Our rack servers have a slim optical bay that most customers now leave empty, and they ask for one more disk instead.
We need a kit that turns this bay into a hot-swap bay for one 2.5-inch SAS or SATA drive.

1. Bay: the opening is 129.2 mm wide and 13.6 mm high, for a slim optical body of 128 x 12.7 mm. Behind its front frame the bay is open above. The left wall ends 141 mm behind the front. A ledge 8 mm wide runs along the right wall, 6 mm above the floor.
2. Fixing: the kit slides in from the front, locks itself, and comes free by hand with the lid open. One M3 screw is also driven forwards through a chassis tab, whose face is 116.8 mm behind the front; the hole is 114.9 mm from the body's left side and 13.4 mm up. The frame is notched there, 10 mm wide and 19 mm high from the floor.
3. Size: at most 175 mm behind the front without cables, and 5 mm ahead of it when closed. At most 0.4 kg without a drive.
4. Drives: SFF-8201, 7 or 9.5 mm thick, with an SFF-8482 plug.
5. Swapping: from the front, server running, no tools, no cable touched. The plug takes up to 25 N either way; the finger gives 15 N at most. A stray touch of 2 N must not open it. 300 swaps must not harm board or joints.
6. Cables: 7-pin SATA-type data at up to 12 Gb/s, small 4-pin power at 2.5 mm pitch, 2 x 4 SGPIO.
7. Activity and fault lights show at the front.
8. The drive gives off 6 W. Fans behind draw air from the front, which may warm by 15 K in a dry room at 35 °C.
9. Plastics V-0; the drive's metal case is earthed.
10. It ships without a drive, with the drive's place filled but open to air.
11. 20,000 a year, middle-priced. The maker stamps sheet and moulds plastics, cannot heat-treat formed sheet, and assembles by hand.

## Design

**Fitting a drive into 12.7 mm**

Height rules everything. The thickest drive takes 9.5 mm of the 12.7, which leaves 3.2 mm for a floor, a carrier, a roof and the gaps between them.

First, which way does the drive lie? Crosswise, its 100.45 mm would fit the width, but its plug would then move across the direction in which the user pulls. Lengthwise, one straight movement both unplugs and removes it. I lay it lengthwise, in a tray, with a backplane standing behind it.

From the bottom the stack is: cage floor 0.8, gap 0.1, tray floor 0.6, raised pads 0.3, drive 9.5, gap 0.6, roof 0.8. That makes 12.7 mm. Cage sheet of 1.0 mm would cut the gap over the drive to 0.2 mm. The mass limit points the same way: the cage and its side piece have about 36,000 mm² of sheet, so each tenth of a millimetre weighs 28 g. I take galvanised steel, 0.8 mm for the cage and 0.6 mm for the tray.

The drive and its guides need only 96 mm of the 128 mm width, and the right-hand ledge blocks the lower half of the bay's edge. So the cage is a full-height box 96 mm wide, and a separate 32 mm filler sits on the ledge at 6 mm. One sheet for both would have to close the box and fold around the ledge. Split, each piece is an open section. The filler also carries the tapped eyelet for the chassis screw.

The cage is a base with two guide walls and a cover over it. The tray's flanges run between the guide walls with 0.25 mm of play on each side.

**Moving a 25 N plug with a 15 N finger**

A plain handle fails at once, as the finger would have to give the full 25 N. I need a lever. It lies across the front, with 50 mm from pivot to tip and a claw reaching 7.5 mm the other way, through a slot in the left guide wall.

The receptacle's slotted nose reaches 4.35 mm past the drive's end. The lever opens by 60°, and 1.3 mm of slack in the slot lets a torsion spring at the pivot swing it out by 10° before the claw works. Ejection is therefore 7.5 x sin 60° - 1.3 = 5.2 mm, enough to draw the plug clear of that nose. A 6 mm claw would give 3.9 mm and leave the two overlapping. Those first 10° bring the tip out by 8.7 mm, so a finger can get behind it.

To eject, the claw pushes on a tab bent in from the guide wall. On the way in, the same tab meets the open claw and starts it turning into its slot. Closed, the claw bears on the slot's front edge and holds the tray in.

A sliding catch beside the lever's tip locks it. Its nose overlaps the lever's hook by 1.3 mm, and it travels 2.3 mm. Its spring gives 2.5 N at rest and 0.7 N/mm, so the hook comes free at 2.5 + 0.7 x 1.3 = 3.4 N. Ramps of 30° on hook and nose let the lever snap shut without the catch being touched. For this the hook may go 0.5 mm past flush, until it meets a screw boss in the bezel.

The lever is glass-filled PBT for stiffness. At 25 N the claw's root, which the torsion spring's room thins to 2.9 mm high, sees about 25 x 5.4 / 8.0 = 17 MPa. The bezel is PC-ABS, with a pressed-in 2 mm steel pin. Its holes are 0.02 mm smaller, a lasting strain of 1% that must be checked against the grade's limit. The catch is also PC-ABS, in maroon, so that the user sees what to push.

**Keeping the push off the solder**

The board is 2 mm FR-4, held by two screws 84.8 mm apart. With nothing else behind it, 25 N near the middle would bend it by 25 x 84.8³ / (48 x 22,000 x 8.5) = 1.7 mm. Two hooks therefore stand 0.1 mm behind it, one from the cover at its upper edge and one from the base at its lower edge. The tray's side walls end on steel ears of the base, so a hard shove goes into the cage and not into the connector.

A pulled plug bends the board forwards, where the hooks can't help. The cover's rear edge stops the board's upper edge after 0.3 mm. For the lower edge the base's floor has a tongue under the receptacle, 10 mm wide and with the same gap. Flat, it would overlap the board by only 0.4 mm, so it is half-sheared upward and meets the edge with its full 0.8 mm. Tongue and hook stand 2.4 mm apart, enough for a board of 2.2 mm. Bending the board by 0.3 mm takes 25 x 0.3 / 1.7 = 4.4 N and stretches its face by 6 x 2 x 0.3 / 84.8² = 0.05%. The steel takes the rest of the pull.

**Lights from a board 130 mm away**

LEDs in the bezel would need wires or extra contacts on a tray that comes out. I leave them on the backplane and bring the light forward through a twin guide of clear V-0 polycarbonate on the tray's right wall. It runs above the drive's screw heads. The right-hand ear is cut away above 3.8 mm so that the light can pass.

**Holding the kit in the bay**

A 0.5 mm strip of half-hard stainless steel runs along the left side. Bought in that temper, it needs no heat treatment after forming. A bowed finger on it stands 0.9 mm off the strip and takes up the play, and a barb stands 2 mm off and catches behind the bay's wall. The screw heads stand only 0.5 mm off, so they stay clear. Behind the rear screw the cover's wall is cut away, and pressing the tail bends the strip inward and frees the barb.

**Making and assembling 20,000 a year**

Sheet pieces with this many small folds suit progressive dies. Threads are collars drawn and tapped in the die, since 0.8 mm alone holds only two turns of M2. Bezel, lever and catch have draft and need only one or two side cores each. The receptacle, data socket, two headers and all screws are bought.

A moulded shell fills the drive's place, with openings for air. Its 2.2 mm screws are too thin to grip in a drive, so they can't be reused by mistake. Four M3 x 2.5 screws for the drive are packed loose.

Assembly starts with the base. The soldered board goes in from above and is screwed to the ears. The cover follows, then the filler on the right and the latch strip on the left. The four screws that hold these two also close the cage. On the tray, the light guide is staked first. The bezel gets its catch, lever and pin, and is screwed on with a thin earthing spring behind it. The shell goes in last, and the tray slides in with its lever open.

**Check against the brief**

1. Bay: met at nominal size. The body is 128 x 12.7 mm, 129.0 over the screw heads and 13.3 over the cover's rib. That leaves only 0.2 mm in the opening's width, so the stamped widths must be held closely.
2. Fixing: the eyelet matches the tab and passes the notch, 7.6 mm wide and 17.2 mm high. The barb's hold and release force are to be tested.
3. Size: met, at 159 mm behind the front and 3.3 mm ahead. Mass is about 0.3 kg by estimate.
4. Drives: met for both thicknesses.
5. Swapping: the last push is at most 25 x 7.5 / 50 = 3.8 N, plus 3.4 x tan 30° = 2.0 N for the catch. That is 5.8 N before friction and the light torsion spring, which leaves ample room below 15. Pulling the plug takes the same 3.8 N at the tip, and the catch 3.4 N. A 2 N touch doesn't move the catch: met. The 300 swaps, and plugging in under power, are to be tested. A pulled plug is the harder case for the solder, as the board bends by 0.3 mm before both its edges meet steel.
6. Cables: the connectors match. The board's circuit, with its lamps, is still to be laid out, and 12 Gb/s is to be tested.
7. Lights: two windows are there; brightness after 126 mm of guide is to be tested.
8. Cooling: 6 / (1.15 x 1005 x 15) gives 0.35 l/s, or 2.9 m/s through the lever's 120 mm² of vents. A 7 mm drive leaves 3.1 mm above it. A 9.5 mm drive leaves only 0.6 mm, which throttles the air. If all of it went over the drive, at 8.2 m/s, it would lose 12 x 0.000019 x 0.073 x 8.2 / 0.0006² = 380 Pa before the first vents. The buyer must be asked for the fans' suction; if that is too low, the cover needs vents further forward. To be tested with that drive.
9. V-0: bezel, lever, catch and shell are specified in V-0 grades, whose rating has yet to be confirmed at their thinnest, about 0.8 mm beside the bezel's light windows and 1.2 mm in the shell's floor. Plain polycarbonate would miss it, so the light guide is ordered in a clear grade rated V-0 at 1.0 mm, the width to which its rear end tapers. Such a grade may pass less light, which the test in point 7 must cover. The two bought headers are ordered in a V-0 grade. Earthing: fingers only level with the cover's underside would lose it when the tray sinks by its 0.1 mm gap. The spring's fingers are formed 0.4 mm above it, so they stay bent by 0.3 mm. With about 7 mm of free length, each presses with 3 x 190,000 x 0.00113 x 0.3 / 7³ = 0.56 N. At a friction of 0.3, the four drag on the tray with 0.7 N. Their contact force is to be tested.
10. Shipping without a drive: met by the shell, with three front notches of 14 x 6.5 mm and an open top under the cover's vents.
11. Volume and trade: the processes suit them, but the wire springs, the pin and the bare board must come from other makers. Price is not costed, and must be before release.

design.py (build123d, millimetres) builds the pieces and their assembly, and ends with product, the parts list, where each made piece names the folder of its shop programs. Its other words: bodies: what moves as one, the first standing still; joins: how the copies of a body hold; joints: a tree, each at 0 in the pose drawn; after: joints that move first; holds_by: the pair that keeps a setting, or hand, or load; flexible: thin and springy; stops: copies that meet at the end of a range; followers: pushed along until they touch; springs: their two ends; order: each copy with the way it comes from, and how far; show: about six seconds of the product at work; set: formed after fitting; comes_out: pulls right out; beside: lies by the product; pushed: stays until it is moved on; bends: pressed aside as the other moves; part_of: the larger machine; limbs: a latch, tab or flap that bends as part of its piece; yearly: how many are made in a year; spec: the ratings, loads, sizes and flows of such a product; aside: pushed off its place meanwhile; tools: tool points with their payload. Part 1 of 2:

FILE: design.py
"""Hot-swap kit for one 2.5-inch drive in a slim optical bay. Cage and tray pieces have the kit's front lower left corner as origin."""
from math import asin, cos, degrees, radians, sin, tan

from build123d import *


WIDTH, HEIGHT = 128, 12.7  # slim optical bay
CAGE_W, DEPTH, MOUTH = 96, 130.5, (7, 85.7)  # the mouth lies between the guide walls
MID = CAGE_W / 2
T, RELIEF = 0.8, 1
BEND = 2 * T  # outside radius
WALL_Y, NECK = 0.9, 2  # side walls begin behind the front faces, and their bends behind the front bends
WALL_END = 135  # the cover's left wall runs on past the board
ROOF_END = DEPTH - 0.3  # the cover's rear edge stands off the board, so that the thickest board goes in ahead of its hook
VENT, VENT_PITCH, VENT_Y = 10, 13, 110.5
RIB_L, RIB_W, RIB_H, RIB_Y = 74, 5, 0.6, 6.3
TAB_X, TAB_W, TAB_L = 38.7, 5.4, 2.9
TAB_Z, FLOOR_TAB_X, FLOOR_TAB_Z = 9.9, 61.5, 4  # the two hooks behind the board
TONGUE_W = 10  # the floor's stop ahead of the board, under the receptacle
REAR_NOTCH, FLOOR_NOTCH_X = (47.5, 57), 11.2
GRILLE_HOLE, GRILLE_PITCH, GRILLE_Z = (3.8, 2.9), (5.4, 4.3), 5.9
POST_HOLE_X, GRILLE_X = (4.5, 90.9), 112.6
SCREW_Y, LEFT_SCREW_Z = (29.5, 111.5), 9
RIGHT_SCREW_Z, LUG_W = 3.9, 10
BOARD_SCREW_X, BOARD_SCREW_Z, EAR_X = (5.6, CAGE_W - 5.6), 6.8, (13.2, 87)
STOP_X, STOP_Z = 82, 3.8  # the right ear's foot
M2, M2_CLEAR, M2_COLLAR = 2, 2.2, 0.7
M3, M3_CLEAR, M3_COLLAR = 3, 3.2, 1
CAGE_SCREW_L, CAGE_SCREW_HEAD = 4, (4, 0.5)

# Filler
DUCT_Z, DUCT_END, FILLER_END = 6, 91.4, 127
SHELF_X, SHELF_Z, SHELF_END, JOGGLE, RAIL_X = (104.8, 119.5), 8.5, 124.4, 55, 124.4
FLAP_X, FLAP_Y, SEAM_SLOT = 101.3, 116, 15.5
EYE_X, EYE_Y, EYE_Z, EYE_R = 114.9, 116, 13.4, 3.8
FILLER_LEG = 28

# Side latch. Bow and barb stand further off the strip than its screws' heads.
LATCH_T, LATCH_Z = 0.5, (0.7, 11.8)
BOW_Y, BOW_Z, BOW_H, BOW_LIFT = (48.8, 53.5, 68), 8.5, 0.9, 0.4  # tip, crest and root of the bowed finger; its tip stands clear of the wall
BARB_Y, BARB_Z, BARB_H = (141.5, 146), 4, 2
FLEX_Y, FLEX_Z = 118, 8.5  # behind and below these the cover's wall is cut away, so that the strip can bend inward
TAIL_Y, TAIL_ANGLE, TAIL_L, HEM_L = 148, 22, 10.8, 2.3
HEM_R = LATCH_T  # inside radius
TAIL = Location((-LATCH_T / 2, TAIL_Y, 0), (0, 0, -TAIL_ANGLE))  # its y runs along the tail
DIMPLE_AT, DIMPLE_Z, DIMPLE_D, DIMPLE_H = 3.2, 8, 1.2, 0.6  # behind the bend

# Drive, to SFF-8201 and SFF-8223, and its dummy
DRIVE_W, DRIVE_L, DRIVE_H = 69.85, 100.45, 9.5
DRIVE_HOLES, DRIVE_HOLE_Z, DRIVE_FEET, PLUG_OFFSET, PLUG_Z = (14, 90.6), 3, 61.72, 4.8, 3.5
DRIVE_X, DRIVE_END = 47.8, 126.7
DUMMY_RECESS, DUMMY_WALL, DUMMY_HOLE_PITCH = (55, 6), 1.4, 8.8
DUMMY_BOSS, DUMMY_BOSS_REACH = 5.4, (8.5, 5)  # width; reach from the side at its foot and top
DUMMY_FLOOR, DUMMY_PAD, DUMMY_PILOT = 1.2, 4.8, (1.8, 6)
TAPPING_D, TAPPING_L, WAFER_HEAD = 2.2, 6, (4.5, 0.8)
DRIVE_SCREW_L = 2.5  # it enters a drive by 1.7, of the 2 that SFF-8201 allows

# Bezel and tray frame
FACE_Y, FRONT_Z, FRONT_H = 0.4, 6.6, 9.4  # face, middle and height of bezel and lever
JAMB_X, WINDOW_X, BEZEL_RIGHT = 63.4, (65.6, 80.3), 85.2
WALL, DRAFT = 1.2, 0.6
INNER_H = FRONT_H - 2 * WALL
BEZEL_BACK, BOSS_Y, BOSS_D, BOSS_PILOT, BEZEL_SCREW_X = 13, 6.5, 4.6, 1.8, (21.5, 60.1)
SHIELD_VENT, SHIELD_PITCH = (4.5, 5), 5.6
FOIL_T, FOIL_X, FINGER_PITCH, FINGER_W = 0.15, (15, 80), 17, 4  # earth spring
FRAME_T, FRAME_R, FRAME_FRONT, FRAME_END, LEAD_IN = 0.6, 0.5, BEZEL_BACK + FOIL_T, DEPTH - T, 2
SEAT_W, SEAT_Z, FLANGE_Z, SIDE_PLAY = 70.2, 1.5, 11.6, 0.25
FLOOR_END, PAD_D, PAD_H = FRAME_END - LEAD_IN, 4, 0.3
DRIVE_Z = SEAT_Z + PAD_H
PADS = [(x, DRIVE_END - y, SEAT_Z) for x in (DRIVE_X - DRIVE_FEET / 2, DRIVE_X + DRIVE_FEET / 2) for y in DRIVE_HOLES]

# Lever: 50 mm of handle to 7.5 of claw, which seats the tray by 4.9 mm and ejects it by 5.2
LEVER_X, LEVER_OPEN = (9, 63), 60
OVAL, OVAL_X, OVAL_PITCH = (9.5, 4.8), 44.1, 11.5
RECESS, RECESS_X = (15.2, 5.2), 18.3
PIVOT_X, PIVOT_Y, HUB_R, HUB_H = 13, 4.8, 2.7, INNER_H - 0.3
PIVOT = (PIVOT_X, PIVOT_Y, FRONT_Z)
PIN_D, PIN_L, PIN_HEAD, PIN_PLAY, PIN_PRESS = 2, 9.5, (3.2, 0.7), 0.1, 0.02
CLAW_REACH, CLAW_R, CLAW_ROOT, CLAW_Z = 7.5, 1.4, 5.2, (-2.2, 0.7)
CLAW_TAPER = degrees(asin((HUB_R - CLAW_R) / CLAW_REACH))
SLOT_Y = (PIVOT_Y - CLAW_R - 0.07, PIVOT_Y + CLAW_R + 1.3)  # the claw bears on its front edge with the lever pushed home; the slack behind lets the lever spring out 10 degrees
SLOT_Z, SLOT_H = FRONT_Z + sum(CLAW_Z) / 2, 4
EJECTOR_X, EJECTOR_W = 10.2, 4.8
HOOK_L, HOOK_DEPTH, HOOK_T, NOSE_H, NOSE_T, LAND = 4, 1.3, 2, 3, 2.1, 0.5
OVERTRAVEL = 0.5  # the hook goes on past flush, so that the nose snaps over it with the catch pushed back in its play
LEVER_HOME = -degrees(asin(OVERTRAVEL / (LEVER_X[1] - PIVOT_X)))
RAMP = tan(radians(30))  # slope of the hook's and the nose's ramps to the way the lever shuts
NOTCH = ((LEVER_X[1] - PIVOT_X - HOOK_DEPTH - 0.2, LEVER_X[1]), (-NOSE_T - OVERTRAVEL - 0.25, 0), (-NOSE_H / 2 - 0.8, NOSE_H / 2 + 0.8))
WIRE, WIND_R, WIND_TURNS, WIND_PITCH, WIND_Z, LEG_L = 0.4, 1.5, 4.5, 0.45, -0.1, 9  # torsion spring
WIND_ROOM = (WIND_Z - 0.35, WIND_Z + WIND_TURNS * WIND_PITCH + 0.35)

# Catch
CATCH_W, CATCH_H, CATCH_TRAVEL, THUMB_T = 12.35, INNER_H - 0.25, 2.3, 2.9
CATCH_Y, CATCH_SEAT, CATCH_LUG = PIVOT_Y - 0.1, 1.6, 7
CATCH_FACE, CATCH_BACK = FACE_Y + 0.3 - CATCH_Y, BEZEL_BACK - 0.15 - CATCH_Y
CATCH_FLANK = [(CATCH_W - 0.15, CATCH_BACK), (CATCH_W, CATCH_FACE - 0.5), (CATCH_W + 1.8, CATCH_FACE - 4)]  # its right side, up to the rib's tip
COIL_D, COIL_Y, COIL_L = 3.5, CATCH_Y, WINDOW_X[1] - WINDOW_X[0] - CATCH_SEAT  # compression spring

# Light pipe
PIPE_W, LENS_H, LENS_X, LENS_Z = 1.5, 2.4, 82.2, (FRONT_Z - 2, FRONT_Z + 2)
PIPE_H, PIPE_X, PIPE_Z = 1.2, DRIVE_X + SEAT_W / 2 + FRAME_T + PIPE_W / 2, (7.9, 9.9)
PIPE_JOG, PIPE_END, LED_Z = (6, 19), FLOOR_END - 1, (5.6, 9.3)
PEG_Y, PEG_Z, PEG_D, PEG_HEAD = (44, 80, 116), sum(PIPE_Z) / 2, 1.3, 1.9

# Backplane; places are x and z
BOARD_T, BOARD_X, BOARD_Z = 2, (1.8, 95.6), (0.4, 13.2)
RECEPTACLE_AT = (DRIVE_X + PLUG_OFFSET, DRIVE_Z + PLUG_Z)
LOCKS, LOCK_D = ((-17, -1.25), (17, -1.25)), 1  # the receptacle's two board locks, from its middle
DATA_AT, SIDEBAND_AT, POWER_AT = (16.6, 8), (28.8, 6.6), (77.2, 6.7)
POWER_PITCH, HEADER_PITCH, CONTACT_PITCH = 2.5, 2.54, 1.27

FRONT, BACK, LEFT, RIGHT, UP, DOWN = (0, -1, 0), (0, 1, 0), (-1, 0, 0), (1, 0, 0), (0, 0, 1), (0, 0, -1)
CUT = Mode.SUBTRACT
STANDING = (Align.CENTER, Align.CENTER, Align.MIN)


def across(y):
    """Sketch plane in x and z, facing the front."""
    return Plane.XZ.offset(-y)


def along(x):
    """Sketch plane in y and z, facing the right."""
    return Plane.YZ.offset(x)


def level(z):
    return Plane.XY.offset(z)


def about(middle, size):
    return middle - size / 2, middle + size / 2


def block(x, y, z, mode=Mode.ADD):
    """A box from its three spans."""
    with Locations((min(x), min(y), min(z))):
        Box(*(abs(b - a) for a, b in (x, y, z)), align=Align.MIN, mode=mode)


def rod(at, way, d, length, mode=Mode.ADD):
    with Locations(Plane(at, z_dir=way)):
        Cylinder(d / 2, length, align=STANDING, mode=mode)


def patch(plane, u, v, r=0):
    """A rectangle from its two spans, with corners of radius r."""
    with BuildSketch(plane) as sketch:
        with Locations((sum(u) / 2, sum(v) / 2)):
            Rectangle(abs(u[1] - u[0]), abs(v[1] - v[0]))
        if r:
            fillet(sketch.vertices(), r)
    return sketch.sketch


def outline(plane, *corners):
    return plane * Face(Wire.make_polygon(corners))


def bent(plane, corners, t=T, r=None):
    """The section of a bent sheet, from the corners of its middle line; the inside radius r is one thickness unless given."""
    ways = [(Vector(b) - Vector(a)).normalized() for a, b in zip(corners, corners[1:])]
    turns = list(zip(corners, ways[:1] + ways, ways + ways[-1:]))
    skins = {side: [Vector(p) + (a + b).cross(Vector(UP)) * side * t / 2 / (1 + a.dot(b)) for p, a, b in turns] for side in (1, -1)}
    with BuildSketch(plane) as section:
        Polygon(*skins[1], *skins[-1][::-1], align=None)
        for side, skin in skins.items():
            for corner, (_, a, b) in zip(skin[1:-1], turns[1:]):
                fillet(section.vertices().sort_by_distance(corner)[0], (r or t) + t * (side * a.cross(b).Z > 0))
    return section.sketch


def collar(at, way, d, h):
    """A tapped collar, drawn out of the sheet's face."""
    rod(at, way, d + T, h)
    rod(Vector(at) - Vector(way) * T, way, d, h + T, CUT)


def vented_face(bend_x, face_x, holes_x, columns):
    """A face with two rows of vents, folded down at the front of a top sheet."""
    top = HEIGHT - T / 2
    extrude(bent(along(bend_x[0]), [(NECK, top), (T / 2, top), (T / 2, HEIGHT / 2)]), bend_x[1] - bend_x[0], RIGHT)
    extrude(patch(across(0), face_x, (0, HEIGHT - BEND), 1), T, BACK)
    with BuildSketch(across(0)) as holes:
        with Locations((holes_x, GRILLE_Z)), GridLocations(*GRILLE_PITCH, columns, 2):
            RectangleRounded(*GRILLE_HOLE, 0.4)
    extrude(holes.sketch, T, BACK, mode=CUT)


def make_cover():
    (left, right), (low, top), roof = about(MID, CAGE_W - T), about(HEIGHT / 2, HEIGHT - T), (HEIGHT - T, HEIGHT)
    lip, posts, hook = (MOUTH[0] - 0.1, MOUTH[1] + 0.1), (MOUTH[0] - T - 0.2, MOUTH[1] + T + 0.2), DEPTH + TAB_L - T / 2
    with BuildPart() as cover:
        # Roof and walls
        section = [(PIVOT_X - CLAW_REACH - CLAW_R - 0.2, low), (left, low), (left, top), (right, top), (right, low), (posts[1], low)]
        extrude(bent(across(WALL_Y), section), WALL_END - WALL_Y, BACK)
        for y in (about(SCREW_Y[0], LUG_W + 2 * RELIEF), (SCREW_Y[1] - LUG_W / 2 - RELIEF, WALL_END)):
            block((0, CAGE_W), y, (0, BEND), CUT)
        extrude(patch(along(0), (FLEX_Y, WALL_END + 1), (0, FLEX_Z + 0.5), 0.5), T, RIGHT, mode=CUT)
        # Lip over the mouth, and a post on each side of it
        block((0, CAGE_W), (0, NECK), (HEIGHT - BEND, HEIGHT), CUT)
        block(lip, (0, NECK), roof)
        vented_face((BEND, lip[0] - RELIEF), (0, posts[0]), POST_HOLE_X[0], 1)
        vented_face((lip[1] + RELIEF, CAGE_W - BEND), (posts[1], CAGE_W), POST_HOLE_X[1], 1)
        # Rear edge: a tab that hooks behind the board against the plug's push, and a notch that clears its parts
        block((BEND, CAGE_W), (ROOF_END, WALL_END), (0, HEIGHT), CUT)
        extrude(bent(along(TAB_X), [(ROOF_END, top), (hook, top), (hook, TAB_Z)]), TAB_W / 2, both=True)
        block(REAR_NOTCH, (DEPTH - 1.1, ROOF_END), roof, CUT)
        with BuildSketch(level(HEIGHT)):
            with Locations((MID, VENT_Y)), GridLocations(VENT_PITCH, VENT_PITCH, 5, 2):
                RectangleRounded(VENT, VENT, 1)
        extrude(amount=-T, mode=CUT)
        # Bridge rib along the front edge
        y0, y1 = about(RIB_Y, RIB_W)
        for z, mode in ((HEIGHT, Mode.ADD), (HEIGHT - T, CUT)):
            extrude(outline(along(MID), (y0, z), (y1, z), (y1 - RIB_H, z + RIB_H), (y0 + RIB_H, z + RIB_H)), RIB_L / 2, both=True, mode=mode)
        # Screw holes; the left ones have a relief in the bend above them
        for y in SCREW_Y:
            extrude(patch(level(HEIGHT - BEND), (-1, BEND + 0.4), about(y, 5.5), 0.4), BEND, UP, mode=CUT)
            rod((0, y, LEFT_SCREW_Z), RIGHT, M2_CLEAR, T, CUT)
            rod((CAGE_W, y, RIGHT_SCREW_Z), LEFT, M2_CLEAR, T, CUT)
    return cover.part


def make_base():
    left, right, low = MOUTH[0] - T / 2, MOUTH[1] + T / 2, T / 2
    lug_x, wide = about(MID, CAGE_W - 3 * T), about(MID, CAGE_W - 2 * (T + BEND))
    with BuildPart() as base:
        extrude(bent(across(0), [(left, HEIGHT - T), (left, low), (right, low), (right, HEIGHT - T)]), SCREW_Y[1], BACK)
        # The guide walls are broken for four tapped lugs that lie against the cover's walls
        for y in SCREW_Y:
            for x in ((0, left + BEND), (right - BEND, CAGE_W)):
                block(x, about(y, LUG_W + 2 * RELIEF), (0, HEIGHT), CUT)
            lugs = [(lug_x[0], HEIGHT - BEND), (lug_x[0], low), (lug_x[1], low), (lug_x[1], 2 * RIGHT_SCREW_Z)]
            extrude(bent(across(y - LUG_W / 2), lugs), LUG_W, BACK)
            collar((2 * T, y, LEFT_SCREW_Z), RIGHT, M2, M2_COLLAR)
            collar((CAGE_W - 2 * T, y, RIGHT_SCREW_Z), LEFT, M2, M2_COLLAR)
        # Ears that carry the board and stop both of the tray's walls
        block(wide, (SCREW_Y[1], DEPTH - NECK), (0, T))
        for x, screw_x in zip(((wide[0], EAR_X[0]), (STOP_X, wide[1])), BOARD_SCREW_X):
            ear = [(DEPTH - NECK, low), (DEPTH - T / 2, low), (DEPTH - T / 2, HEIGHT - BEND)]
            extrude(bent(along(x[0]), ear), x[1] - x[0], RIGHT)
            collar((screw_x, DEPTH - T, BOARD_SCREW_Z), FRONT, M2, M2_COLLAR)
        extrude(patch(across(DEPTH), (STOP_X - 1, EAR_X[1]), (STOP_Z, HEIGHT), 0.5), T, FRONT, mode=CUT)
        # Hook that backs the board's lower edge against the plug's push
        hook = [(DEPTH - NECK, low), (DEPTH + TAB_L - T / 2, low), (DEPTH + TAB_L - T / 2, FLOOR_TAB_Z)]
        extrude(bent(along(FLOOR_TAB_X), hook), TAB_W / 2, both=True)
        # Tongue that stops the board's lower edge against the plug's pull, as the cover's rear edge stops the upper; half-sheared to meet it fully
        block(about(RECEPTACLE_AT[0], TONGUE_W), (DEPTH - NECK, ROOF_END), (T / 2, 1.5 * T))
        # Slot for the lever's claw, and the notch in the floor's front edge
        extrude(patch(along(MOUTH[0]), SLOT_Y, about(SLOT_Z, SLOT_H), 0.4), T, LEFT, mode=CUT)
        extrude(patch(level(0), about(FLOOR_NOTCH_X, RELIEF), (-1, NECK), 0.4), T, UP, mode=CUT)
        # Tab that the claw ejects from; it also meets the open claw of an incoming tray and turns it into the slot
        root, face = SLOT_Y[1] + BEND + 0.7, SLOT_Y[1] + T / 2
        extrude(patch(along(MOUTH[0]), (PIVOT_Y - 0.5, root), about(SLOT_Z, EJECTOR_W + 2 * RELIEF), 0.4), T, LEFT, mode=CUT)
        extrude(bent(level(SLOT_Z), [(left, root), (left, face), (EJECTOR_X, face)]), EJECTOR_W / 2, both=True)
    return base.part


def make_filler():
    left, right, top, roof_z = CAGE_W + T / 2, WIDTH - T / 2, HEIGHT - T / 2, HEIGHT - BEND
    low, shelf, setback = DUCT_Z + T / 2, SHELF_Z - T / 2, 1.5 * T * tan(radians(JOGGLE / 2))
    step = SHELF_X[1] + setback
    foot = step + (shelf - low) / tan(radians(JOGGLE))
    with BuildPart() as filler:
        # A duct whose underside is folded in as a rail, and steps up to a shelf
        duct = [(left, DUCT_Z), (left, top), (right, top), (right, low), (foot, low), (step, shelf), (SHELF_X[0], shelf)]
        extrude(bent(across(WALL_Y), duct), FILLER_END - WALL_Y, BACK)
        block((CAGE_W, WIDTH), (0, NECK), (roof_z, HEIGHT), CUT)
        # Slanted rear corner, and the flap beside it
        slant = [(FLAP_X, FLAP_Y), (FLAP_X + BEND, FLAP_Y), (WIDTH - BEND, DUCT_END), (WIDTH, DUCT_END), (WIDTH, FILLER_END), (FLAP_X, FILLER_END)]
        extrude(outline(level(roof_z), *slant), BEND, UP, mode=CUT)
        block((RAIL_X, WIDTH), (DUCT_END, FILLER_END), (0, roof_z), CUT)
        fillet(filler.edges().filter_by(Axis.Z).sort_by_distance((RAIL_X, FILLER_END, low))[0], 1.2)
        flap = [(FLAP_X - 1, top), (FLAP_X + 1.5 * T, top), (FLAP_X + 1.5 * T, DUCT_Z)]
        extrude(bent(across(FLAP_Y + RELIEF), flap), FILLER_END - FLAP_Y - RELIEF, BACK)
        # Slots along the left wall's bend
        for y in ((-1, 11.7), *(about(y - 0.5, SEAM_SLOT) for y in SCREW_Y)):
            extrude(patch(level(roof_z), (CAGE_W - 1, CAGE_W + BEND + 0.1), y, 0.4), BEND, UP, mode=CUT)
        for y in SCREW_Y:
            extrude(patch(along(CAGE_W), about(y, FILLER_LEG), (T, roof_z), 1), T, RIGHT)
            rod((CAGE_W, y, RIGHT_SCREW_Z), RIGHT, M2_CLEAR, T, CUT)
        vented_face((CAGE_W + BEND + 0.1, WIDTH - BEND), (CAGE_W + 0.2, WIDTH), GRILLE_X, 5)
        # The shelf's front lip
        block(SHELF_X, (T, BEND + NECK), (DUCT_Z, SHELF_Z), CUT)
        extrude(bent(along(SHELF_X[0]), [(BEND + NECK, shelf), (BEND, shelf), (BEND, DUCT_Z)]), SHELF_X[1] - SHELF_X[0] - RELIEF, RIGHT)
        # Eyelet for an M3 chassis screw, over a window in its bend
        root, rail = EYE_Y - 1.5 * T, foot + setback
        rear = [(SHELF_X[0], 100), (EYE_X - EYE_R - 2.7, root), (SHELF_X[1], root), (SHELF_X[1], SHELF_END), (rail, SHELF_END), (rail, FILLER_END), (SHELF_X[0], FILLER_END)]
        extrude(outline(level(0), *rear), SHELF_Z, UP, mode=CUT)
        ear = [(root, shelf), (EYE_Y + T / 2, shelf), (EYE_Y + T / 2, EYE_Z)]
        extrude(bent(along(EYE_X - EYE_R), ear), 2 * EYE_R, RIGHT)
        rod((EYE_X, EYE_Y, EYE_Z), BACK, 2 * EYE_R, T)
        block(about(EYE_X, 4.2), (root, EYE_Y + T), (SHELF_Z - T, EYE_Z - 2), CUT)
        rod((EYE_X, EYE_Y, EYE_Z), BACK, 5.4, T)
        collar((EYE_X, EYE_Y, EYE_Z), FRONT, M3, M3_COLLAR)
    return filler.part

def make_side_latch():
    t, x, (z0, z1), tip = LATCH_T, -LATCH_T / 2, LATCH_Z, (TAIL * Pos(0, TAIL_L)).position
    with BuildPart() as latch:
        # Strip with a flared front end and an angled tail, and two low stretches in its top edge
        extrude(bent(level(z0), [(x - 1, 0.6), (x, 6.5), (x, TAIL_Y), (tip.X, tip.Y)], t, 2), z1 - z0, UP)
        extrude(patch(along(0), (7.5, SCREW_Y[0] - 3.5), (10.5, HEIGHT), 0.5), t, LEFT, mode=CUT)
        waist = [(SCREW_Y[1] + 3.5, z1), (FLEX_Y - 1, FLEX_Z), (WALL_END, FLEX_Z), (WALL_END + 3.5, z1)]
        extrude(outline(along(0), *waist), t, LEFT, mode=CUT)
        for y in SCREW_Y:
            rod((0, y, LEFT_SCREW_Z), LEFT, M2_CLEAR, t, CUT)
        # Bowed finger that takes up the play in the bay
        block((-t, 0), (BOW_Y[0] - 3.3, BOW_Y[2] + 1), (BOW_Z - RELIEF, z1), CUT)
        extrude(bent(level(BOW_Z), [(x - BOW_LIFT, BOW_Y[0]), (x - BOW_H, BOW_Y[1]), (x, BOW_Y[2]), (x, BOW_Y[2] + 1)], t, 4), z1 - BOW_Z, UP)
        # Barb that springs out behind the bay's wall, until the tail is pressed in
        block((-t, 0), (BARB_Y[0] - RELIEF, BARB_Y[1] + 0.7), (z0, BARB_Z + T), CUT)
        extrude(bent(level(z0), [(x - BARB_H, BARB_Y[0]), (x, BARB_Y[1]), (x, BARB_Y[1] + 0.7)], t, 2), BARB_Z - z0, UP)
        # The tail's open hem, its narrower tip and its dimple
        with BuildSketch(Plane(TAIL).offset(z0)):
            with Locations((HEM_R + t / 2, TAIL_L)):
                Circle(HEM_R + t)
                Circle(HEM_R, mode=CUT)
                Rectangle(2 * (HEM_R + t), HEM_R + t, align=(Align.CENTER, Align.MAX), mode=CUT)
                with Locations((HEM_R + t / 2, 0)):
                    Rectangle(t, HEM_L, align=(Align.CENTER, Align.MAX))
        extrude(amount=z1 - z0)
        extrude(TAIL * patch(along(0), (TAIL_L / 2, 2 * TAIL_L), (-1, 4.6), 1), 3, both=True, mode=CUT)
        for side, mode in ((-t / 2, Mode.ADD), (t / 2, CUT)):
            with Locations(TAIL * Location((side, DIMPLE_AT, DIMPLE_Z), (0, -90, 0))):
                Cone(DIMPLE_D / 2 + DIMPLE_H, DIMPLE_D / 2, DIMPLE_H, align=STANDING, mode=mode)
    return latch.part


def shield_holes(y, t):
    """Vents and screw holes, alike in the tray's front wall and the earth spring."""
    with BuildSketch(across(y)) as holes:
        with Locations((sum(BEZEL_SCREW_X) / 2, FRONT_Z - 0.3)), GridLocations(SHIELD_PITCH, 0, 6, 1):
            RectangleRounded(*SHIELD_VENT, 0.5)
        with Locations(*((x, FRONT_Z) for x in BEZEL_SCREW_X)):
            Circle(1.2)
    extrude(holes.sketch, t, BACK, mode=CUT)


def staked_pegs():
    """The light pipe's pegs, staked flush into countersinks in the tray's right wall"""
    with BuildPart() as pegs:
        with Locations(*(Plane((DRIVE_X + SEAT_W / 2, y, PEG_Z), z_dir=RIGHT) for y in PEG_Y)):
            Cylinder(PEG_D / 2, FRAME_T, align=STANDING)
            Cone(PEG_HEAD / 2, PEG_D / 2, (PEG_HEAD - PEG_D) / 2, align=STANDING)
    return pegs.part


def lead_in(x, z, out, up):
    """What a slanted cut takes from the end of a bend about (x, z), whose wall lies toward out and whose flange toward up."""
    reach = 2 * FRAME_T
    quarter = outline(across(FLOOR_END), (x, z), (x, z + up * reach), (x - out * reach, z + up * reach), (x - out * reach, z))
    return Solid.extrude_linear_with_rotation(quarter, (x, FLOOR_END, z), (0, LEAD_IN, 0), 90 * out * up)


def make_tray_frame():
    t, r = FRAME_T, FRAME_R
    (left, right), low, top = about(DRIVE_X, SEAT_W + t), SEAT_Z - t / 2, FLANGE_Z - t / 2
    edge, start, bend = (MOUTH[0] + SIDE_PLAY, MOUTH[1] - SIDE_PLAY), FRAME_FRONT + 3 * t, r + t / 2
    with BuildPart() as frame:
        # Hat section: the walls take the drive and their ends are the stops; the flanges run between the guide walls
        hat = [(edge[0], top), (left, top), (left, low), (right, low), (right, top), (edge[1], top)]
        extrude(bent(across(start), hat, t, r), FRAME_END - start, BACK)
        # Lead-ins, ahead of the light pipe: slanted cuts through all four bends lift or lower the tray, and tapered flanges centre it
        block((left + bend, right - bend), (FLOOR_END, FRAME_END), (0, HEIGHT), CUT)
        for wall, rim, side in ((left, edge[0], -1), (right, edge[1], 1)):
            root = wall + side * bend
            taper = [(root, FRAME_END), (root, FLOOR_END), (rim, FLOOR_END - 1.5 * abs(rim - root)), (rim, FRAME_END)]
            extrude(outline(level(FLANGE_Z), *taper), t, DOWN, mode=CUT)
            add([lead_in(root, top - bend, -side, 1), lead_in(wall - side * bend, low + bend, side, -1)], mode=CUT)
        block((right - 2 * t, edge[1]), (start, PIPE_JOG[1] + 0.5), (0, HEIGHT), CUT)  # way for the light pipe
        with BuildSketch(level(0)):
            with Locations((DRIVE_X, DRIVE_END - DRIVE_L / 2)), GridLocations(0, 44, 1, 2):
                RectangleRounded(50, 36, 4)
        extrude(amount=SEAT_Z, mode=CUT)
        # Front wall for the bezel
        wall = [(start, low), (FRAME_FRONT + t / 2, low), (FRAME_FRONT + t / 2, FRONT_Z + INNER_H / 2)]
        extrude(bent(along(left + 2 * t), wall, t, r), WINDOW_X[1] - left - 2 * t, RIGHT)
        shield_holes(FRAME_FRONT, t)
        # Drive 2.5 bay: the M3 side holes of SFF-8201, and four half-sheared pads that carry the drive clear of the bends
        for y in DRIVE_HOLES:
            rod((edge[0], DRIVE_END - y, DRIVE_Z + DRIVE_HOLE_Z), RIGHT, M3_CLEAR, edge[1] - edge[0], CUT)
        for pad in PADS:
            rod(pad, UP, PAD_D, PAD_H)
            rod(Vector(pad) - (0, 0, t), UP, PAD_D, PAD_H, CUT)
        add(staked_pegs(), mode=CUT)
    return frame.part


def make_earth_spring():
    y, knee, crest = BEZEL_BACK + FOIL_T / 2, 11, HEIGHT - T - FOIL_T / 2 + 0.46  # unbent, the fingers rise 0.4 above the cover's underside
    with BuildPart() as spring:
        extrude(patch(across(BEZEL_BACK), FOIL_X, (2.2, 9.8), 0.5), FOIL_T, BACK)
        for n in range(4):  # fingers that press on the cover
            x = sum(FOIL_X) / 2 + (n - 1.5) * FINGER_PITCH
            extrude(bent(along(x), [(y, FRONT_Z), (y, knee), (y + 6.5, crest), (y + 9, knee - 0.7)], FOIL_T, 0.8), FINGER_W / 2, both=True)
        shield_holes(BEZEL_BACK, FOIL_T)
    return spring.part


def bezel_pockets():
    """What is open to the bezel's back."""
    deep, front, inner = BEZEL_BACK - FACE_Y, across(FACE_Y), about(FRONT_Z, INNER_H)
    with BuildPart() as pockets:
        # Window for the catch; slots for its nose and lugs
        extrude(patch(front, WINDOW_X, inner, 0.3), -deep, taper=-DRAFT)
        extrude(patch(across(CATCH_Y - NOSE_T - 0.25), (LEVER_X[1] - HOOK_DEPTH + 0.4, WINDOW_X[0] + 1), about(FRONT_Z, NOSE_H + 0.4)), -deep, taper=-DRAFT)
        extrude(patch(across(CATCH_Y - 0.15), about(sum(WINDOW_X) / 2, CATCH_LUG + CATCH_TRAVEL + 0.4), (0, HEIGHT)), -deep, taper=-DRAFT)
        # Light windows; the room behind them and the screws' pilot holes
        for z in LENS_Z:
            extrude(patch(front, about(LENS_X, PIPE_W + 0.2), about(z, LENS_H + 0.2), 0.1), -2)
        extrude(patch(across(FACE_Y + 1.6), (LENS_X - PIPE_W / 2 - 0.1, BEZEL_RIGHT - 1.1), inner, 0.3), -deep, taper=-DRAFT)
        for x in BEZEL_SCREW_X:
            rod((x, BOSS_Y, FRONT_Z), BACK, BOSS_PILOT, deep)
    return pockets.part


def make_bezel():
    deep, left, back, high = BEZEL_BACK - FACE_Y, PIVOT_X - HUB_R, across(BEZEL_BACK), INNER_H + WALL / 2
    with BuildPart() as bezel:
        extrude(patch(across(FACE_Y), (left, BEZEL_RIGHT), about(FRONT_Z, FRONT_H)), -deep, taper=-DRAFT)
        # Room for the lever; two gusseted lugs for its pin, two cheeks for its hook and the air way behind it
        cheek_y = PIVOT_Y + OVERTRAVEL + 0.2
        cheek = [(JAMB_X, cheek_y), (LEVER_X[1] - HOOK_L - 1, cheek_y), (LEVER_X[1] - HOOK_L - 3, BOSS_Y)]
        with BuildSketch():
            Polygon((0, 0), (JAMB_X + 0.1, 0), *cheek, (BEZEL_SCREW_X[0] - WALL, BOSS_Y), (PIVOT_X + HUB_R, PIVOT_Y), (0, PIVOT_Y), align=None)
            with Locations((PIVOT_X, PIVOT_Y)):
                Circle(HUB_R, mode=CUT)
        extrude(amount=HEIGHT, mode=CUT)
        extrude(patch(back, (0, JAMB_X - 0.1), about(FRONT_Z, INNER_H - 0.1), 0.3), deep, taper=-DRAFT, mode=CUT)
        rod((PIVOT_X, PIVOT_Y, 0), UP, PIN_D - PIN_PRESS, HEIGHT, CUT)
        # A slanted post stops the open lever's claw
        lean = radians(LEVER_OPEN - CLAW_TAPER)
        stop = [(PIVOT_X + u, PIVOT_Y + (HUB_R - u * sin(lean)) / cos(lean)) for u in (-2, 1)]
        extrude(outline(level(FRONT_Z), *stop, (stop[1][0] + 0.1, BEZEL_BACK), (stop[0][0] - 0.1, BEZEL_BACK)), high / 2, both=True)
        # Screw bosses on webs, one each side of the air way; the right one ends the hook's overtravel
        for x, y in zip(BEZEL_SCREW_X, (BOSS_Y, PIVOT_Y + HOOK_T + OVERTRAVEL)):
            extrude(patch(back, about(x, WALL), about(FRONT_Z, high)), BEZEL_BACK - y, taper=DRAFT)
            with BuildSketch(back), Locations((x, FRONT_Z)):
                Circle(BOSS_D / 2)
            extrude(amount=BEZEL_BACK - y, taper=DRAFT)
        add(bezel_pockets(), mode=CUT)
    return bezel.part


def lever_reliefs():
    """Room for the bezel's lugs and for the spring, open to the lever's back"""
    x0 = LEVER_X[0] - PIVOT_X - 1
    with BuildPart() as reliefs:
        for side in (-1, 1):
            extrude(patch(level(side * HUB_H / 2), (x0, HUB_R + 1.5), (-HUB_R - 0.2, 2), 0.6), FRONT_H, (0, 0, side))
        extrude(patch(level(WIND_ROOM[0]), (-WIND_R - 0.6, LEG_L + 1.2), (-WIND_R - WIRE / 2 - 0.02, 2 * HUB_R), 0.6), WIND_ROOM[1] - WIND_ROOM[0])
    return reliefs.part


def make_lever():
    """About its pivot, at half height."""
    (x0, x1), face, slope = (x - PIVOT_X for x in LEVER_X), FACE_Y - PIVOT_Y, radians(CLAW_TAPER)
    with BuildPart() as lever:
        with BuildSketch(across(0)) as bar:
            add(patch(level(0), (x0, x1), about(0, FRONT_H)))
            fillet(bar.vertices().group_by(Axis.X)[0], 1)
        extrude(amount=-face, taper=DRAFT)
        extrude(outline(level(0), (x0 - 1, face + 1.8), (x0 - 1, face), (x0 + 0.8, face)), FRONT_H, both=True, mode=CUT)
        with BuildSketch(across(0)):
            with Locations((OVAL_X - PIVOT_X, 0)), GridLocations(OVAL_PITCH, 0, 3, 1):
                SlotOverall(*OVAL)
        extrude(amount=-face, taper=-DRAFT, mode=CUT)
        with BuildSketch(across(face)):
            with Locations((RECESS_X - PIVOT_X, 0)):
                SlotOverall(*RECESS)
        extrude(amount=-0.7, mode=CUT)
        # Hub with a gusset; it bears on the pin above and below the spring
        with BuildSketch(level(-HUB_H / 2)):
            Circle(HUB_R)
            Polygon((0, 0), (2 * HUB_R, 0), Vector(HUB_R, 0).rotate(Axis.Z, 60), align=None)
        extrude(amount=HUB_H)
        # Claw: its front flank draws the tray in and locks it, its rear flank ejects it
        with BuildSketch(level(-HUB_H / 2)):
            with Locations((-CLAW_REACH, 0)):
                Circle(CLAW_R)
            flank = Vector(-sin(slope), cos(slope))
            Polygon((-CLAW_REACH, -CLAW_R), (0, -CLAW_R), flank * HUB_R, flank * CLAW_R - (CLAW_REACH, 0), align=None)
        extrude(amount=HUB_H / 2 + CLAW_Z[1])
        block((-2 * CLAW_REACH, -CLAW_ROOT), about(0, 2 * HUB_R), (-FRONT_H, CLAW_Z[0]), CUT)
        add(lever_reliefs(), mode=CUT)
        rod((0, 0, -FRONT_H / 2), UP, PIN_D + PIN_PLAY, FRONT_H, CUT)
        # Hook with a ramp, behind a notch for the catch's nose; its wedge levels the lever between the bezel's cheeks
        hook = [(x1 - HOOK_L, 0), (x1, 0), (x1, LAND), (x1 - (HOOK_T - LAND) * RAMP, HOOK_T), (x1 - HOOK_L, HOOK_T)]
        extrude(outline(level(0), *hook), INNER_H / 2, both=True)
        for side in (-1, 1):
            wedge = [(0, side * INNER_H / 2), (HOOK_T, side * INNER_H / 2), (HOOK_T, side * (INNER_H / 2 - HOOK_T * RAMP))]
            extrude(outline(along(x1), *wedge), HOOK_L, LEFT, mode=CUT)
        block(*NOTCH, CUT)
    return lever.part


def catch_pocket():
    """Core-out, open to the catch's back"""
    floor = COIL_D / 2 + 0.2 + WALL
    return extrude(patch(across(floor), (WALL + 0.2, CATCH_W - WALL - 0.3), about(0, CATCH_H - 2 * WALL - 0.4), 0.5), floor - CATCH_BACK, taper=-DRAFT)


def catch_socket():
    """Socket for the spring, open to the catch's right side and in line with its nose"""
    return extrude(patch(along(CATCH_SEAT), about(0, COIL_D + 0.2), about(0, COIL_D + 0.2), 0.8), CATCH_W, taper=-DRAFT)


def make_catch():
    """About its left face, in the plane where its nose holds the lever."""
    _, root, crest = CATCH_FLANK
    rib, tip = [(root[0] - THUMB_T - 0.2, CATCH_FACE), (crest[0] - THUMB_T, crest[1])], LEVER_X[1] - HOOK_DEPTH - WINDOW_X[0]
    with BuildPart() as catch:
        # Slide with a leaning thumb rib, drafted both ways
        with BuildSketch() as plan:
            Polygon((0.05, CATCH_FACE), *rib, *CATCH_FLANK[::-1], (0.1, CATCH_BACK), (0, 0), align=None)
            for corner, r in zip(rib, (1, 0.4)):
                fillet(plan.vertices().sort_by_distance(corner)[0], r)
        extrude(amount=FRONT_H, both=True)
        side = [(crest[1], CATCH_H / 2 - 0.2), (0, CATCH_H / 2), (CATCH_BACK, CATCH_H / 2 - 0.1)]
        extrude(outline(along(0), *side, *((y, -z) for y, z in side[::-1])), 2 * CATCH_W, RIGHT, mode=Mode.INTERSECT)
        # Nose with a ramp, and lugs that keep it behind the window
        extrude(outline(level(0), (1, 0), (tip, 0), (tip, -LAND), (tip + (NOSE_T - LAND) * RAMP, -NOSE_T), (1, -NOSE_T)), NOSE_H / 2, both=True)
        block(about(CATCH_W / 2, CATCH_LUG), (0, 3), about(0, FRONT_H - 0.2))
        add([catch_pocket(), catch_socket()], mode=CUT)
    return catch.part


def make_catch_spring():
    with BuildPart() as spring:
        Cylinder(COIL_D / 2, COIL_L, align=STANDING)
        Hole(COIL_D / 2 - WIRE)
    return spring.part


def make_lever_spring():
    rise = WIND_TURNS * WIND_PITCH
    with BuildPart() as spring:
        rod((0, 0, -WIRE / 2 - 0.05), UP, 2 * WIND_R + WIRE + 0.04, rise + WIRE + 0.1)
        Hole(WIND_R - WIRE / 2 - 0.02)
        for y, z in ((WIND_R, 0), (-WIND_R, rise)):
            rod((0, y, z), RIGHT, WIRE, LEG_L)
    return spring.part


def make_pivot_pin():  # knurled under its head
    with BuildPart() as pin:
        rod((0, 0, 0), UP, PIN_D, PIN_L)
        rod((0, 0, 0), DOWN, *PIN_HEAD)
        rims = pin.edges().filter_by(GeomType.CIRCLE).sort_by(Axis.Z)
        chamfer([rims[0], rims[-1]], 0.2)
    return pin.part


def pipe_plan(shift):
    """The light pipe's middle line seen from above, moved sideways."""
    return [(x + shift, y) for x, y in ((LENS_X, FACE_Y), (LENS_X, PIPE_JOG[0]), (PIPE_X, PIPE_JOG[1]), (PIPE_X, PIPE_END))]


def make_light_pipe():
    """Two guides that rise over the drive's screws, tied by three rungs with pegs, and part toward their LEDs."""
    with BuildPart() as pipe:
        with BuildSketch(along(LENS_X)):
            for lens, run, led in zip(LENS_Z, PIPE_Z, LED_Z):
                rows = [(FACE_Y, lens, LENS_H), (PIPE_JOG[1], lens, LENS_H), (PIPE_JOG[1] + 13, run, PIPE_H), (PEG_Y[-1] + 1, run, PIPE_H), (PIPE_END, led, LENS_H)]
                Polygon(*[(y, z - h / 2) for y, z, h in rows], *[(y, z + h / 2) for y, z, h in rows[::-1]], align=None)
            with Locations(*((y, PEG_Z) for y in PEG_Y)):
                Rectangle(2, 2)
        extrude(amount=5, both=True)
        extrude(outline(level(0), *pipe_plan(PIPE_W / 2), *pipe_plan(-PIPE_W / 2)[::-1]), HEIGHT, UP, mode=Mode.INTERSECT)
        flank = PIPE_X + PIPE_W / 2  # its end is drawn in behind the flange's taper
        extrude(outline(level(0), (flank, PIPE_END - 3), (flank, PIPE_END), (flank - 0.5, PIPE_END)), HEIGHT, UP, mode=CUT)
        add(staked_pegs())
    return pipe.part


def dummy_rim():
    with BuildSketch(level(DRIVE_H)) as rim:
        Rectangle(DRIVE_W, DRIVE_L, align=(Align.CENTER, Align.MAX))
        Rectangle(DUMMY_RECESS[0], 2 * DUMMY_RECESS[1], mode=CUT)  # clears the receptacle
        fillet(rim.vertices(), 2)
    return rim.sketch


def dummy_air_holes():
    with BuildSketch(across(-DUMMY_RECESS[1] - DUMMY_WALL - 1)) as holes:
        with Locations(*((n * DUMMY_HOLE_PITCH, DRIVE_H / 2 + 0.2) for n in (-2.5, -1.5, 1.5, 2.5))):
            Circle(3.3)
        with Locations((0, DRIVE_H / 2 - 0.6)), GridLocations(DUMMY_HOLE_PITCH, 0, 2, 1):
            SlotOverall(5, 3.6, rotation=90)
    return holes.sketch


def make_dummy_drive():
    """About the middle of its lower edge at the plug end; outline and side holes of SFF-8201."""
    half, top = DRIVE_W / 2, DRIVE_HOLE_Z + DUMMY_BOSS / 2
    with BuildPart() as dummy:
        extrude(dummy_rim(), -DRIVE_H, taper=DRAFT)
        with BuildSketch(level(DRIVE_H)):
            add(dummy_rim())
            offset(amount=-DUMMY_WALL)
        extrude(amount=DUMMY_FLOOR - DRIVE_H, taper=DRAFT, mode=CUT)
        extrude(dummy_air_holes(), DUMMY_WALL + 2, BACK, mode=CUT)
        # Bosses and pads for four screws that form their own thread
        for y in DRIVE_HOLES:
            for side in (-1, 1):
                loft([patch(level(z), (side * (half - reach), side * (half - 1)), about(-y, DUMMY_BOSS - 0.03 * z), 0.4)
                      for z, reach in zip((DUMMY_FLOOR, top), DUMMY_BOSS_REACH)])
                rod((side * SEAT_W / 2, -y, DRIVE_HOLE_Z), (-side, 0, 0), DUMMY_PAD, 0.8)
                rod((side * SEAT_W / 2, -y, DRIVE_HOLE_Z), (-side, 0, 0), *DUMMY_PILOT, CUT)
        with BuildSketch(level(DRIVE_H)):  # air notches in the front wall
            with Locations((0, -DRIVE_L)), GridLocations(20, 0, 3, 1):
                Rectangle(14, 6)
        extrude(amount=-6.5, taper=2, mode=CUT)
    return dummy.part

def make_backplane():
    """Lying flat: its x and y are the kit's x and z, and its top side faces the drive."""
    with BuildPart() as board:
        with BuildSketch() as shape:
            add(patch(level(0), BOARD_X, BOARD_Z))
            with Locations((TAB_X, BOARD_Z[1])):
                RectangleRounded(TAB_W + 1.2, 2 * (BOARD_Z[1] - HEIGHT + T + 0.5), 0.5, mode=CUT)
            with Locations((FLOOR_TAB_X, 0)):
                RectangleRounded(TAB_W + 1.2, 2 * BEND, 0.5, mode=CUT)
            rows = shape.vertices().group_by(Axis.Y)
            chamfer(rows[-1] + rows[0].sort_by(Axis.X)[::3], 0.8)
            with Locations(*((x, BOARD_SCREW_Z) for x in BOARD_SCREW_X)):
                Circle(M2_CLEAR / 2, mode=CUT)
            with Locations(POWER_AT), GridLocations(0, POWER_PITCH, 1, 4):
                Circle(0.5, mode=CUT)
            with Locations(RECEPTACLE_AT), Locations(*LOCKS):
                Circle(LOCK_D / 2, mode=CUT)
        extrude(amount=BOARD_T)
    return board.part


def make_drive_receptacle():
    """SFF-8482, 29 contacts in a keyed slot with a lead-in; a tapered guide horn stands ahead at each end, and two locks pass through the board."""
    with BuildPart() as receptacle:
        Box(42, 5.6, 3.2, align=STANDING)
        Box(35.5, 4.2, 8.15, align=STANDING)
        with Locations((0, 0, 3.4)):
            Box(33.6, 1.4, 5, align=STANDING, mode=CUT)
        chamfer(receptacle.faces().sort_by(Axis.Z)[-1].inner_wires()[0].edges(), 0.4)
        with Locations((-4 * CONTACT_PITCH, 0.9, 3.4)):  # the plug's key faces away from the drive's base
            Box(7.2, 1.4, 5, align=STANDING, mode=CUT)
        with Locations((0, 2.8, 0)), GridLocations(CONTACT_PITCH, 0, 26, 1):
            Box(0.5, 0.5, 3.2, align=STANDING, mode=CUT)
        with GridLocations(39.4, 0, 2, 1):
            Box(2.6, 3.4, 9.3, align=STANDING)
        chamfer(receptacle.edges().group_by(Axis.Z)[-1], 1)
        for lock in LOCKS:
            rod(lock, DOWN, LOCK_D - 0.2, BOARD_T + 0.6)
    return receptacle.part


def make_data_socket():
    """Shrouded 7-pin SATA type, with its keyed tongue."""
    with BuildPart() as socket:
        Box(16.8, 5.6, 7.5, align=STANDING)
        with Locations((0, 0, 2)):
            Box(15, 4, 6, align=STANDING, mode=CUT)
            Box(10.4, 1.2, 5, align=STANDING)
            with Locations((4.6, -0.6, 0)):
                Box(1.2, 1.2, 5, align=STANDING)
    return socket.part


def make_sideband_header():
    """SGPIO, SFF-8485; pin 8 is left out as a key."""
    with BuildPart() as header:
        Box(2 * HEADER_PITCH, 4 * HEADER_PITCH, 2.5, align=STANDING)
        with Locations(*(place for n, place in enumerate(GridLocations(HEADER_PITCH, HEADER_PITCH, 2, 4)) if n != 3)):
            Box(0.64, 0.64, 8, align=STANDING)
    return header.part


def make_power_header():
    """For the small 4-pin drive power plug, with a locking tongue beside its pins."""
    with BuildPart() as header:
        block((-2, 2.7), about(0, 4 * POWER_PITCH), (0, 2.3))
        extrude(outline(across(0), (1.7, 0), (2.7, 0), (2.7, 10.5), (2.4, 10.5), (1.2, 8.5), (1.7, 8)), 4.6, both=True)
        with Locations((0, 0, -BOARD_T - 1)), GridLocations(0, POWER_PITCH, 1, 4):
            Box(0.64, 0.64, BOARD_T + 10.5, align=STANDING)
    return header.part


def screw(d, length, head_d, head_h, dome):
    with BuildPart() as part:
        Cylinder(head_d / 2, head_h, align=STANDING)
        fillet(part.edges().sort_by(Axis.Z)[-1], dome)
        with Locations((0, 0, head_h)), PolarLocations(0, 2, angular_range=180):
            Box(head_d / 2, 0.5, head_h * 1.2, mode=CUT)
        rod((0, 0, 0), DOWN, d, length)
    return part.part


def make_cage_screw():  # with a locking patch
    return screw(M2, CAGE_SCREW_L, *CAGE_SCREW_HEAD, 0.3)


def make_bezel_screw():
    return screw(TAPPING_D, TAPPING_L, 4.2, 1.8, 0.8)


def make_dummy_screw():  # too thin to bite in a drive's M3 holes
    return screw(TAPPING_D, TAPPING_L, *WAFER_HEAD, 0.3)


def make_drive_screw():  # four are packed with the kit, to mount a drive in the dummy's place
    return screw(M3, DRIVE_SCREW_L, *WAFER_HEAD, 0.3)


if __name__ == "__main__":
    to_left, to_right, to_front, to_rear = (0, -90, 0), (0, 90, 0), (90, 0, 0), (-90, 0, 0)
    cage_screw, bezel_screw, dummy_screw, drive_screw = make_cage_screw(), make_bezel_screw(), make_dummy_screw(), make_drive_screw()
    board_back, tray_sides = DEPTH + BOARD_T, zip(about(DRIVE_X, SEAT_W + 2 * FRAME_T), (to_left, to_right))
    assembly = Compound(children=[
        Location() * make_base(),  # Base-1
        Location() * make_cover(),  # Cover-1
        Location() * make_filler(),  # Filler-1
        Location() * make_side_latch(),  # Side latch-1
        *[Location((-LATCH_T, y, LEFT_SCREW_Z), to_left) * cage_screw for y in SCREW_Y],  # Cage screw
        *[Location((CAGE_W + T, y, RIGHT_SCREW_Z), to_right) * cage_screw for y in SCREW_Y],  # Cage screw
        *[Location((x, board_back, BOARD_SCREW_Z), to_rear) * cage_screw for x in BOARD_SCREW_X],  # Cage screw
        Location((0, board_back, 0), to_front) * make_backplane(),  # Backplane-1
        Location((RECEPTACLE_AT[0], DEPTH, RECEPTACLE_AT[1]), to_front) * make_drive_receptacle(),  # Drive receptacle-1
        Location((DATA_AT[0], board_back, DATA_AT[1]), to_rear) * make_data_socket(),  # Data socket-1
        Location((SIDEBAND_AT[0], board_back, SIDEBAND_AT[1]), to_rear) * make_sideband_header(),  # Sideband header-1
        Location((POWER_AT[0], board_back, POWER_AT[1]), to_rear) * make_power_header(),  # Power header-1
        Location() * make_tray_frame(),  # Tray frame-1
        Location() * make_earth_spring(),  # Earth spring-1
        Location() * make_bezel(),  # Bezel-1
        *[Location((x, FRAME_FRONT + FRAME_T, FRONT_Z), to_rear) * bezel_screw for x in BEZEL_SCREW_X],  # Bezel screw
        Location() * make_light_pipe(),  # Light pipe-1
        Location(PIVOT) * make_lever(),  # Lever-1
        Location((PIVOT_X, PIVOT_Y, FRONT_Z - FRONT_H / 2 - 0.05)) * make_pivot_pin(),  # Pivot pin-1
        Location((PIVOT_X, PIVOT_Y, FRONT_Z + WIND_Z)) * make_lever_spring(),  # Lever spring-1
        Location((WINDOW_X[0], CATCH_Y, FRONT_Z)) * make_catch(),  # Catch-1
        Location((WINDOW_X[0] + CATCH_SEAT, COIL_Y, FRONT_Z), to_right) * make_catch_spring(),  # Catch spring-1
        Location((DRIVE_X, DRIVE_END, DRIVE_Z)) * make_dummy_drive(),  # Dummy drive-1
        *[Location((x, DRIVE_END - y, DRIVE_Z + DRIVE_HOLE_Z), way) * dummy_screw for x, way in tray_sides for y in DRIVE_HOLES],  # Dummy screw
        *[Location((GRILLE_X, DEPTH / 2 + 7 * n, WAFER_HEAD[1]), (180, 0, 0)) * drive_screw for n in range(4)],  # Drive screw
    ])

GALVANISED = {"material": "galvanised steel DX51D", "finish": "zinc steel"}
BLACK = "#262624 plastic"

product = {
    "name": "Slim-bay hot-swap kit for one 2.5-inch drive",
    "yearly": 20000,
    "part_of": "rack server",
    "pieces": {
        "Base": {"folder": "base", **GALVANISED},
        "Cover": {"folder": "cover", **GALVANISED},
        "Filler": {"folder": "filler", **GALVANISED},
        "Tray frame": {"folder": "tray_frame", **GALVANISED},
        "Side latch": {"folder": "side_latch", "material": "stainless steel 304", "finish": "stainless steel"},  # half-hard strip
        "Earth spring": {"folder": "earth_spring", "material": "stainless spring steel 301", "finish": "stainless steel", "flexible": True},
        "Bezel": {"folder": "bezel", "material": "PC-ABS V0", "finish": BLACK},
        "Lever": {"folder": "lever", "material": "PBT-GF30 V0", "finish": BLACK},
        "Catch": {"folder": "catch", "material": "PC-ABS V0", "finish": "#63343a plastic"},
        "Light pipe": {"folder": "light_pipe", "material": "PC V0", "finish": "clear", "set": True},
        "Dummy drive": {"folder": "dummy_drive", "material": "ABS V0", "finish": "#cfc7b0 plastic"},
        "Pivot pin": {"folder": "pivot_pin", "material": "bolt steel 23MnB4", "finish": "zinc steel"},
        "Catch spring": {"folder": "catch_spring", "material": "spring steel", "finish": "blackened steel"},
        "Lever spring": {"folder": "lever_spring", "material": "spring steel", "finish": "steel", "flexible": True},
        "Backplane": {"folder": "backplane", "material": "FR4", "finish": "green"},
        "Drive receptacle": {"bought": "SAS drive receptacle SFF-8482, 29 contacts, vertical SMT, tails in one row, with board locks", "finish": "black plastic", "material": "LCP", "grams": 2},
        "Data socket": {"bought": "SATA data connector, 7 pins, shrouded, vertical SMT", "finish": "#5f7fd0 plastic", "material": "LCP", "grams": 1},
        "Sideband header": {"bought": "pin header 2 x 4, 2.54 pitch, SMT, keyed, V-0", "finish": "gold", "material": "brass", "grams": 0.5},
        "Power header": {"bought": "power header, 4 pins, 2.5 pitch, 2 A, friction lock, V-0", "finish": "white plastic", "material": "PA66", "grams": 0.5},
        "Cage screw": {"bought": "wafer-head screw M2x4, head 4 x 0.5", "finish": "zinc steel", "material": "steel", "grams": 0.15,
                       "threads": [{"male": True, "d": M2, "pitch": 0.4, "from": [0, 0, 0], "to": [0, 0, -CAGE_SCREW_L]}]},
        "Bezel screw": {"bought": "TAPPING 2.2x6"},
        "Dummy screw": {"bought": "wafer-head thread-forming screw 2.2x6, head 4.5 x 0.8", "finish": "zinc steel", "material": "steel", "grams": 0.25,
                        "threads": [{"male": True, "d": TAPPING_D, "pitch": -0.8, "from": [0, 0, 0], "to": [0, 0, -TAPPING_L]}]},
        "Drive screw": {"bought": "wafer-head screw M3x2.5, head 4.5 x 0.8", "finish": "zinc steel", "material": "steel", "grams": 0.2,
                        "threads": [{"male": True, "d": M3, "pitch": 0.5, "from": [0, 0, 0], "to": [0, 0, -DRIVE_SCREW_L]}]},
    },
    "bodies": {
        "cage": ["Base-1"],
        "tray": ["Tray frame-1", "Earth spring-1", "Bezel-1", "Bezel screw-1", "Bezel screw-2", "Light pipe-1", "Pivot pin-1", "Lever spring-1",
                 "Catch spring-1", "Dummy drive-1", *[f"Dummy screw-{n}" for n in range(1, 5)]],
        "lever": ["Lever-1"],
        "catch": ["Catch-1"],
    },
    "beside": [f"Drive screw-{n}" for n in range(1, 5)],
    "joins": [["Pivot pin-1", "Bezel-1", "press"], ["Light pipe-1", "Tray frame-1", "stake"],
              *[[f"{part}-1", "Backplane-1", "solder"] for part in ("Drive receptacle", "Data socket", "Sideband header", "Power header")]],
    "joints": [
        {"name": "tray", "type": "slide", "on": "cage", "moves": "tray", "at": [DRIVE_X, 0, FRONT_Z], "axis": FRONT, "range": [0, DEPTH],
         "comes_out": True, "after": {"catch": CATCH_TRAVEL, "lever": LEVER_OPEN}},
        {"name": "lever", "type": "hinge", "on": "tray", "moves": "lever", "at": PIVOT, "axis": DOWN, "range": [LEVER_HOME, LEVER_OPEN],
         "after": {"catch": CATCH_TRAVEL}, "holds_by": ["Catch-1", "Lever-1"]},
        {"name": "catch", "type": "slide", "on": "tray", "moves": "catch", "at": [WINDOW_X[0], CATCH_Y, FRONT_Z], "axis": RIGHT, "range": [0, CATCH_TRAVEL]},
    ],
